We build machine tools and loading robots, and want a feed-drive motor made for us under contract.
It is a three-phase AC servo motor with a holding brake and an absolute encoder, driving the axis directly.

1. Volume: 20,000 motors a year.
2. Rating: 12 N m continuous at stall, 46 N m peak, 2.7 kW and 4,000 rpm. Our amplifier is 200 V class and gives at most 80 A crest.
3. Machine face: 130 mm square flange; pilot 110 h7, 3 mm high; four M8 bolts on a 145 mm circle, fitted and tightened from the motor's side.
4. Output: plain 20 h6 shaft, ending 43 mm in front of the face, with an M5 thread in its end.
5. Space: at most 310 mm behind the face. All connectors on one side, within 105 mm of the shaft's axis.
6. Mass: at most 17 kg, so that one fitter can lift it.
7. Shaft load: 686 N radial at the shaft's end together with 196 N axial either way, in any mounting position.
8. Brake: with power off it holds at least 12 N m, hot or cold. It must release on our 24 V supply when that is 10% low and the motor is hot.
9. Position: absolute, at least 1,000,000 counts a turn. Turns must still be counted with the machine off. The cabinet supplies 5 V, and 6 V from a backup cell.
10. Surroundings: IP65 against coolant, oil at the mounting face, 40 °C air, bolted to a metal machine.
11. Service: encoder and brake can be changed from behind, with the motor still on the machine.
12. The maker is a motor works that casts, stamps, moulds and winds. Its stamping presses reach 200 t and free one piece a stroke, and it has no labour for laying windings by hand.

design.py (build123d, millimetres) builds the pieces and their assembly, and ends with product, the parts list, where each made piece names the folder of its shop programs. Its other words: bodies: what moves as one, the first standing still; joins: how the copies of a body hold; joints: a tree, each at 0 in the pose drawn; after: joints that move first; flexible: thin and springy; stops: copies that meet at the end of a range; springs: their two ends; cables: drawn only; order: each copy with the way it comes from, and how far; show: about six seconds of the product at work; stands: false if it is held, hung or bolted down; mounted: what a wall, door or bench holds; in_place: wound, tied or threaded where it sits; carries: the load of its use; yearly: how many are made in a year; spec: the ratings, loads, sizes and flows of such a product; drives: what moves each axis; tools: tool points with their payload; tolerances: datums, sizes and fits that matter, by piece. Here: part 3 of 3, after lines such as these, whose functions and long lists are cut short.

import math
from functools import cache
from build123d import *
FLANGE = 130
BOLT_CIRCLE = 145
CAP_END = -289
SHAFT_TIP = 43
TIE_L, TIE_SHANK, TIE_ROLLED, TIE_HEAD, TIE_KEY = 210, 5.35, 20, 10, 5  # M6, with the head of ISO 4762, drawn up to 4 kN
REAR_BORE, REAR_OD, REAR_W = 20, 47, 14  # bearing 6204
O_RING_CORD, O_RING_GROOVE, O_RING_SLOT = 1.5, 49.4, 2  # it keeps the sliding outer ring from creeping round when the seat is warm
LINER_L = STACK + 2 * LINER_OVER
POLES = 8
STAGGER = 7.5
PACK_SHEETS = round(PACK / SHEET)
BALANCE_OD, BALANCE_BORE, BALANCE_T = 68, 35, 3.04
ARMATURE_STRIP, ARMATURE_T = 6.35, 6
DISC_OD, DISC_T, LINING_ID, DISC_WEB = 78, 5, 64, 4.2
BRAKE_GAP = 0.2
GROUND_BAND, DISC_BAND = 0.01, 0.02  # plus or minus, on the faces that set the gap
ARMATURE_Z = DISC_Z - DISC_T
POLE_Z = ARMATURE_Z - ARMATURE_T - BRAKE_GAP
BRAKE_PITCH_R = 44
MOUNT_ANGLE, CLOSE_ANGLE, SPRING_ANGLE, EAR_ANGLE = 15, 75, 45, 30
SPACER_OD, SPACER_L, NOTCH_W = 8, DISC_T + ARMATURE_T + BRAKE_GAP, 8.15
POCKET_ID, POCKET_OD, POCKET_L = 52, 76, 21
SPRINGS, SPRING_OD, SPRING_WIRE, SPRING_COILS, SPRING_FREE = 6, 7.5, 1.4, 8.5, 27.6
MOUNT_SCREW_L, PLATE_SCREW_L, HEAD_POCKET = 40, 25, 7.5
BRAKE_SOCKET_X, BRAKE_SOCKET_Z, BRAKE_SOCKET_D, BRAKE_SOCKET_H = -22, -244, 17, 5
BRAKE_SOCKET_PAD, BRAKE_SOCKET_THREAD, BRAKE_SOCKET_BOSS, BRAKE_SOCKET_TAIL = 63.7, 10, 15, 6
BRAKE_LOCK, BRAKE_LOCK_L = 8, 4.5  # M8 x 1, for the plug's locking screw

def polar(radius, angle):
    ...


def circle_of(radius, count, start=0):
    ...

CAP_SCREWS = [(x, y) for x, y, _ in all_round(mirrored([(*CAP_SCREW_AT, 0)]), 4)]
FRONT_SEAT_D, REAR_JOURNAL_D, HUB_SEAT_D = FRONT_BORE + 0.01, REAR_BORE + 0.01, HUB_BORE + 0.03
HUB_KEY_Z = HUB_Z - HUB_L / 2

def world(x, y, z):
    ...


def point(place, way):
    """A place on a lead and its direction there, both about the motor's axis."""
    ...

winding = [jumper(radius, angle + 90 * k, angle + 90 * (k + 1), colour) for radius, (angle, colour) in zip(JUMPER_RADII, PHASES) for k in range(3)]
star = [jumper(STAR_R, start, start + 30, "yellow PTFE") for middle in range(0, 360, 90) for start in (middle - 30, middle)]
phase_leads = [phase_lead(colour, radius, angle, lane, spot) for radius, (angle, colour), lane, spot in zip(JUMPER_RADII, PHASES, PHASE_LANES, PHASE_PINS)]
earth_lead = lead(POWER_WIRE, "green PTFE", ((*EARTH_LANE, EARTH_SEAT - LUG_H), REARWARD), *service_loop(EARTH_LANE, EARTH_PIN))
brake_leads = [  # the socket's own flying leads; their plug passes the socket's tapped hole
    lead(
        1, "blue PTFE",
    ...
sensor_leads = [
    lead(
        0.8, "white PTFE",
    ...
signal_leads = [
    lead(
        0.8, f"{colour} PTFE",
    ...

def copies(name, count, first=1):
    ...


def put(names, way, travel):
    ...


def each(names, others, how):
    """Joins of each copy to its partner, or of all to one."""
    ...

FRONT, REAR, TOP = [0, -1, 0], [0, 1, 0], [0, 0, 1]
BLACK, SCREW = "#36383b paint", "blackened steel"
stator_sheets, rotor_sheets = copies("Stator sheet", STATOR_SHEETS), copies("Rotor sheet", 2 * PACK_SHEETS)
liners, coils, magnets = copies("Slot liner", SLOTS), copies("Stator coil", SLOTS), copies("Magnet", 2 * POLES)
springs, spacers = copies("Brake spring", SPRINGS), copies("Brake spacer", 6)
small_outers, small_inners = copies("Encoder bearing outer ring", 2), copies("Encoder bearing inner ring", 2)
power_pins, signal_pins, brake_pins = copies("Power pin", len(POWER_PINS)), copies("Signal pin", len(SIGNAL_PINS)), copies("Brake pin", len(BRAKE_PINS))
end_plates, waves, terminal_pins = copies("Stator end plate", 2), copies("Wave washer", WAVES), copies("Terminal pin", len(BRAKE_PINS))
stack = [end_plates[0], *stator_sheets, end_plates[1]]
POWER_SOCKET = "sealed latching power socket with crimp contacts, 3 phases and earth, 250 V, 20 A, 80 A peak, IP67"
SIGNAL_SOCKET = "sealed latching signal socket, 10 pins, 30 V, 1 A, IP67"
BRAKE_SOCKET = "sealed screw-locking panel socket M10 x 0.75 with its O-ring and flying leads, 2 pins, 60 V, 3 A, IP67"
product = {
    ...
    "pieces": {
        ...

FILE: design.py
        "Shaft circlip": {"bought": "shaft circlip DIN 471 30 x 1.5, groove 28.6 x 1.6", "material": "spring steel", "finish": SCREW, "grams": 3.2, "flexible": True},
        "Wave washer": {"bought": "wave spring washer for bearing 6204, 46.6 x 39.2 x 0.6, 90 N", "material": "spring steel", "finish": "bright steel", "grams": 2.3, "flexible": True},
        "Encoder wave washer": {"bought": "wave spring washer for bearing 625, 15.6 x 12.8 x 0.2, 20 N", "material": "spring steel", "finish": "bright steel", "grams": 0.1, "flexible": True},
        "Bearing O-ring": {"bought": f"ORING {REAR_OD}x{O_RING_CORD}", "material": "rubber FKM"},
        "Hub key": {"bought": "parallel key DIN6885 A 5 x 5 x 10, steel C45", "material": "steel C45", "finish": "bright steel", "grams": 1.7},
        "Dowel": {"bought": "ISO2338 4x12"},
        "Grommet": {"bought": "rubber grommet for a 6 mm hole, 6 x 4, 1.5 mm panel", "material": "silicone", "finish": "black rubber", "grams": 0.2, "flexible": True},
        "Brake screw": {"bought": f"ISO4762 M4x{MOUNT_SCREW_L}"},
        "Plate screw": {"bought": f"ISO10642 M4x{PLATE_SCREW_L}"},
        "Encoder screw": {"bought": "ISO7045 M4x10"},
        "Earth screw": {"bought": "ISO4762 M4x10"},
        "Lock washer": {"bought": "spring lock washer M4, DIN 127 B, 4.1 x 7.6 x 0.9", "material": "zinc steel", "finish": "zinc steel", "grams": 0.2},
        "Board screw": {"bought": "TAPPING 2.2x6.5"},
        "Cap screw": {"bought": "ISO4762 M3x16", "finish": SCREW},
        "Power screw": {"bought": "ISO7045 M3x10", "finish": SCREW},
        "Signal screw": {"bought": "TAPPING 2.2x9.5", "finish": SCREW},
        "Earth lug": {"bought": "bare ring terminal 2.5 mm2, M4, bent 90 degrees", "material": "copper, tinned", "finish": "tin", "grams": 1.2},
        "Power socket": {"bought": POWER_SOCKET, "material": "PBT-GF30 V0", "finish": "#33332f plastic", "grams": 24},
        "Power pin": {"bought": POWER_SOCKET, "material": "brass, silver plated", "finish": "silver", "grams": 0.8},
        "Power socket cap": {"bought": "latching protective cap for the power socket", "material": "PA6", "finish": "#33332f plastic", "grams": 10},
        "Signal socket": {"bought": SIGNAL_SOCKET, "material": "PBT-GF30 V0", "finish": "black plastic", "grams": 3.5},
        "Signal pin": {"bought": SIGNAL_SOCKET, "material": "brass, gold plated", "finish": "gold", "grams": 0.06},
        "Brake socket": {
            "bought": BRAKE_SOCKET, "material": "PA6-GF30", "finish": "black plastic", "grams": 1.7,
            "threads": [
                {"male": True, "d": BRAKE_SOCKET_THREAD, "pitch": 0.75, "from": [0, 0, 0], "to": [0, 0, -BRAKE_SOCKET_TAIL]},
                {"male": False, "d": BRAKE_LOCK, "pitch": 1, "from": [0, 0, BRAKE_SOCKET_H], "to": [0, 0, BRAKE_SOCKET_H - BRAKE_LOCK_L]},
            ],
        },
        "Brake pin": {"bought": BRAKE_SOCKET, "material": "brass, gold plated", "finish": "gold", "grams": 0.06},
    },

    "tolerances": {
        # Spacer, armature and disc set the brake's air gap, which is 0.26 at most.
        "Brake spacer": {"datums": [[SPACER_OD / 2 - 1, 0, 0]], "features": [{"at": [SPACER_OD / 2 - 1, 0, z], "place": GROUND_BAND} for z in (0, SPACER_L)]},
        "Armature": {"datums": [[LINING_ID / 2 + 1, 0, 0]], "features": [{"at": [LINING_ID / 2 + 1, 0, z], "place": GROUND_BAND} for z in (0, -ARMATURE_T)]},
        "Friction disc": {"datums": [[LINING_ID / 2 + 1, 0, -DISC_T / 2]], "features": [{"at": [LINING_ID / 2 + 1, 0, z], "place": DISC_BAND} for z in (-DISC_T / 2, DISC_T / 2)]},
        "Balance plate": {"features": [{"at": [BALANCE_BORE / 2, 0, BALANCE_T / 2], "size": "H7"}]},
        "Shaft": {"features": [{"at": [HUB_SEAT_D / 2, 0, HUB_KEY_Z], "size": "h5"}]},
    },
    "bodies": {
        "frame": [],
        "rotor": [
            "Shaft-1", *rotor_sheets, *magnets, "Magnet band-1", *copies("Balance plate", 2), "Front bearing inner ring-1", "Rear bearing inner ring-1", "Shaft circlip-1",
            "Hub key-1", "Brake hub-1", "Friction disc-1", "Coupling-1", "Encoder shaft-1", *small_inners, "Disc hub-1", "Code disc-1", "Turn magnet-1",
        ],  # the friction disc floats 0.1 along its hub, and the coupling slides in its slots
        "armature": ["Armature-1"],
    },
    # Earth runs through bare metal from the lug's spot face to the rear housing, its turned face, the end plate, the stack's seams, the other end plate and the front shield.
    # Not drawn: a bead of sealant on the outer rim of both stack joints, whose posts stay dry, and thread locker on all screws in metal but the earth's
    "joins": [
        *each(stack[1:], stack, "weld"),  # four flush laser seams, one along each corner relief, made under the press; the impregnating resin seals between the sheets
        *each(rotor_sheets[1:], rotor_sheets, "glue"),
        *each(rotor_sheets, "Shaft-1", "glue"),  # retaining compound, so that the key tabs can't knock when the torque reverses
        *each(copies("End insulator", 2), end_plates, "glue"),  # impregnating resin, as for the liners, coils and thermistor
        *each(liners, coils, "glue"),
        ["Thermistor-1", coils[0], "glue"],
        *each(magnets, [rotor_sheets[PACK_SHEETS // 2]] * POLES + [rotor_sheets[-PACK_SHEETS // 2]] * POLES, "glue"),  # to every sheet of their pack
        ["Magnet band-1", magnets[0], "tie"],  # wound round all sixteen and cured
        *each([*copies("Balance plate", 2), "Front bearing inner ring-1", "Rear bearing inner ring-1", "Brake hub-1"], "Shaft-1", "press"),
        *each(copies("Dowel", 4), ["Front shield-1", "Rear housing-1", "Rear housing-1", "Brake body-1"], "press"),
        ["Front bearing outer ring-1", "Front shield-1", "glue"],  # retaining compound for 180 C, against creep; the bevelled circlip takes the thrust
        ["Shaft seal-1", "Front shield-1", "press"],
        *each(["Brake coil-1", "Brake terminal-1"], "Brake body-1", "glue"),  # potted together
        *each(small_outers, "Encoder base-1", "glue"),  # retaining compound, which cures with the wave washer's preload on
        *each([*small_inners, "Disc hub-1"], "Encoder shaft-1", "press"),
        ["Code disc-1", "Disc hub-1", "glue"],
        ["Turn magnet-1", "Encoder shaft-1", "glue"],
        ["Brake plug-1", "Brake terminal-1", "snap"],
        ["Power socket cap-1", "Power socket-1", "snap"],
    ],
    "joints": [
        {"name": "shaft", "type": "hinge", "on": "frame", "moves": "rotor", "at": world(0, 0, 0), "axis": FRONT, "after": {"brake": BRAKE_GAP}},
        {"name": "brake", "type": "slide", "on": "frame", "moves": "armature", "at": world(0, 0, ARMATURE_Z), "axis": REAR, "range": [0, BRAKE_GAP]},
    ],
    "stops": [
        {"joint": "brake", "at": 0, "between": ["Armature-1", "Friction disc-1"]},
        {"joint": "brake", "at": BRAKE_GAP, "between": ["Armature-1", "Brake body-1"]},
    ],
    "springs": [
        {"copy": name, "from": ["frame", world(x, y, POLE_Z - POCKET_L)], "to": ["armature", world(x, y, POLE_Z + BRAKE_GAP)]}
        for name, (x, y) in zip(springs, circle_of(BRAKE_PITCH_R, SPRINGS, SPRING_ANGLE))
    ],
    # Four coils of 64 turns in parallel give 0.9 N m per ampere: 12 N m at 13.3 A, and 47 N m at 80 A crest, where the iron begins to saturate.
    # It makes 55 V per 1000 rpm, so the amplifier weakens the field above 3600 rpm. A phase has 0.22 ohm cold and 0.31 hot.
    # Losses, with the brake coil's 16 W: 180 W at 12 N m stall, 190 W at 2700 W and 3000 rpm, 195 W at 6.4 N m and 4000 rpm. Bolted to a machine, the case sheds 3 W/K:
    # at 40 C ambient it reaches 105 C, the winding stays under 125 C (insulation 180 C), the brake under 120 C and the encoder board under 105 C (chips 125 C).
    # The brake's six springs press with 780 N on two faces at 35.6 mm: 19.4 N m at friction 0.35, 16.7 hot, and still 13.9 at 0.25.
    # At the widest gap, hot and at 21.6 V, its magnet pulls 1000 N, against 850 N from springs a tenth strong.
    "drives": [{"joint": "shaft", "by": [coils[0], magnets[0]], "rated": 12, "peak": 46, "speed": 4000 * 6, "brake": True}],
    "tools": [{"on": "Shaft-1", "at": world(0, 0, SHAFT_TIP / 2), "payload_kg": 70}],  # the shaft's rated radial load
    # Rails, all from the cabinet, which is left out:
    #   motor    200 V class, 3 phases, 13.3 A, 80 A crest, from the amplifier: power socket, phase leads, four coils a phase in parallel, four stars; earth to the rear housing and the stack
    #   brake    24 V, 0.9 A, switched by the emergency stop circuit, which also cuts the amplifier: brake socket, two leads, plug, terminal, brake coil
    #   encoder  5 V, 0.15 A, and 6 V backup, 20 uA, for the turn counter alone, from the amplifier: signal socket, eight wires, J1 of the board; request and data by RS-422
    #   thermistor  on J2 of the board, read by its controller, which has the amplifier trip
    # The power leads are drawn out through the window, crimped and pushed into the socket there, then laid back in loops from the open rear end.
    # Lacing, and the plugs in J1 and J2, are not drawn
    "cables": [*phase_leads, *winding, *star, earth_lead, *brake_leads, *sensor_leads, *signal_leads],
    "order": [
        # Every other sheet lies half a turn round, which cancels the strip's wedge.
        {"group": "stack", "steps": [{"put": [stack[0]]}, *[put(sheet, REAR, 5) for sheet in stack[1:]]]},
        {"group": "stator", "steps": [
            {"put": ["@stack"]},
            put(liners, REAR, LINER_L + 5),
            put("End insulator-1", FRONT, 10),
            put("End insulator-2", REAR, 10),
            {"put": coils, "in_place": "wound"},  # from the bore, by a needle that runs through the slots' mouths and lanes; all in the same sense
            put("Thermistor-1", REAR, 15),
        ]},
        {"group": "rotor packs", "steps": [{"put": [rotor_sheets[0]]}, *[put(sheet, REAR, 5) for sheet in rotor_sheets[1:]]]},
        {"group": "rotor", "steps": [
            {"put": ["Shaft-1"]},
            put("Balance plate-1", FRONT, 105),
            put("@rotor packs", REAR, 185),
            put("Balance plate-2", REAR, 50),
            *[put(name, point((0, 0, 0), (*polar(1, k * 360 / POLES + (STAGGER if k < POLES else -STAGGER) / 2), 0))[2], 15) for k, name in enumerate(magnets)],
            {"put": ["Magnet band-1"], "in_place": "wound"},
            put(["Rear bearing outer ring-1", "Rear bearing inner ring-1"], REAR, 35),
            put("Hub key-1", TOP, 10),
            put("Brake hub-1", REAR, 20),
        ]},
        {"group": "rear end", "steps": [
            {"put": ["Rear housing-1"]},
            put("Dowel-2", FRONT, 15),
            put("Dowel-3", REAR, 45),
            put("Bearing O-ring-1", FRONT, 20),
            put(["Brake socket-1", *brake_pins], TOP, 15),  # screwed in while its leads hang free
            put("Grommet-1", REAR, 40),
            put("Earth lug-1", REAR, 40),
            put("Lock washer-1", REAR, 40),
            put("Earth screw-1", REAR, 45),
        ]},
        {"group": "brake", "steps": [
            {"put": ["Brake body-1"]},
            put("Dowel-4", REAR, 15),
            put(["Brake coil-1", "Brake terminal-1", *terminal_pins], FRONT, 35),
            put(copies("Brake screw", 3), REAR, MOUNT_SCREW_L + 15),  # they hold their spacers in line until the brake is closed
            put(springs, FRONT, 25),
            put("Armature-1", FRONT, 25),
            put(spacers, FRONT, 25),
            put("Friction disc-1", FRONT, 20),
            put("Brake plate-1", FRONT, 15),
            put(copies("Plate screw", 3), FRONT, PLATE_SCREW_L + 10),
        ]},
        # The encoder shaft stands on its head on the anvil, and a sleeve presses each bearing on by its inner ring: the first to the shoulder, the second to a depth stop.
        {"group": "encoder spindle", "steps": [
            {"put": ["Encoder shaft-1"]},
            put([small_outers[1], small_inners[1]], REAR, 20),
            put("Encoder wave washer-1", REAR, 15),
            put([small_outers[0], small_inners[0]], REAR, 15),
        ]},
        {"group": "encoder", "steps": [
            {"put": ["Encoder base-1"]},
            put("@encoder spindle", FRONT, 20),  # the outer rings slide into their seat
            put("Disc hub-1", REAR, 12),  # with the anvil under the shaft's head again
            put("Code disc-1", REAR, 8),
            put("Turn magnet-1", REAR, 8),
            put("Encoder board-1", REAR, 10),
            put(copies("Board screw", 3), REAR, 10),
        ]},
        {"group": "cap", "steps": [
            {"put": ["Encoder cap-1"]},
            put("Cap gasket-1", FRONT, 10),
            put("Signal gasket-1", TOP, 10),
            put(["Signal socket-1", *signal_pins], TOP, 10),
            put(copies("Signal screw", 2), TOP, 15),
        ]},
        {"put": ["Front shield-1"]},
        put("Dowel-1", REAR, 15),
        put(["Front bearing outer ring-1", "Front bearing inner ring-1"], REAR, 45),
        put("Bore circlip-1", REAR, 30),
        put("@rotor", REAR, 105),
        put("Shaft circlip-1", FRONT, 60),
        put("Shaft seal-1", FRONT, 60),
        put("@stator", REAR, 205),  # against the magnets' side pull, the shaft stands between its centres and the stack runs on rods in the tie bolts' threads
        put("@rear end", REAR, 50),
        put(copies("Tie bolt", 4), REAR, TIE_L + 40),
        put("Power gasket-1", TOP, 10),
        put(["Power socket-1", *power_pins], TOP, 10),
        put(copies("Power screw", 2), TOP, 30),
        put("Power socket cap-1", TOP, 25),
        *[put(washer, REAR, 40) for washer in reversed(waves)],
        put("@brake", REAR, 45),  # released by 24 V on its terminal, so that the disc is free; the shaft is turned by its front end until the spline meets
        put("Coupling-1", REAR, 40),
        put("@encoder", REAR, 30),  # the brake is still released, and the shaft is turned until the tongue finds its slot
        put(copies("Encoder screw", 4), REAR, 20),
        put("Brake plug-1", REAR, 12),
        put("@cap", REAR, 30),
        put(copies("Cap screw", len(CAP_SCREWS)), REAR, 30),
    ],
    "show": [
        {"move": {"brake": BRAKE_GAP}, "seconds": 0.4},
        {"move": {"shaft": 90}, "seconds": 0.8},
        {"move": {"shaft": -180}, "seconds": 1},
        {"move": {"shaft": 1080}, "seconds": 2.2},
        {"move": {"shaft": 0}, "seconds": 1.6},
        {"move": {"brake": 0}, "seconds": 0.4},
    ],
    "stands": False,
    "mounted": ["Front shield-1"],
    "carries": [{"on": ["Shaft-1"], "newtons": 686}],
    "spec": {
        "size": [FLANGE, SHAFT_TIP - CAP_END, None],
        "grams": 14400,  # the 130 mm frame with its brake; an estimate, not weighed
        "volts": 200,
        "watts": 2700,
        "ip": 65,
        "mates": [["Front shield-1", f"PCD {BOLT_CIRCLE}"]],
        "loads": [{"joint": "shaft", "newton_metres": 46}, {"on": "Shaft-1", "newtons": 196, "way": REAR, "at": world(0, 0, SHAFT_TIP)}],
    },
}
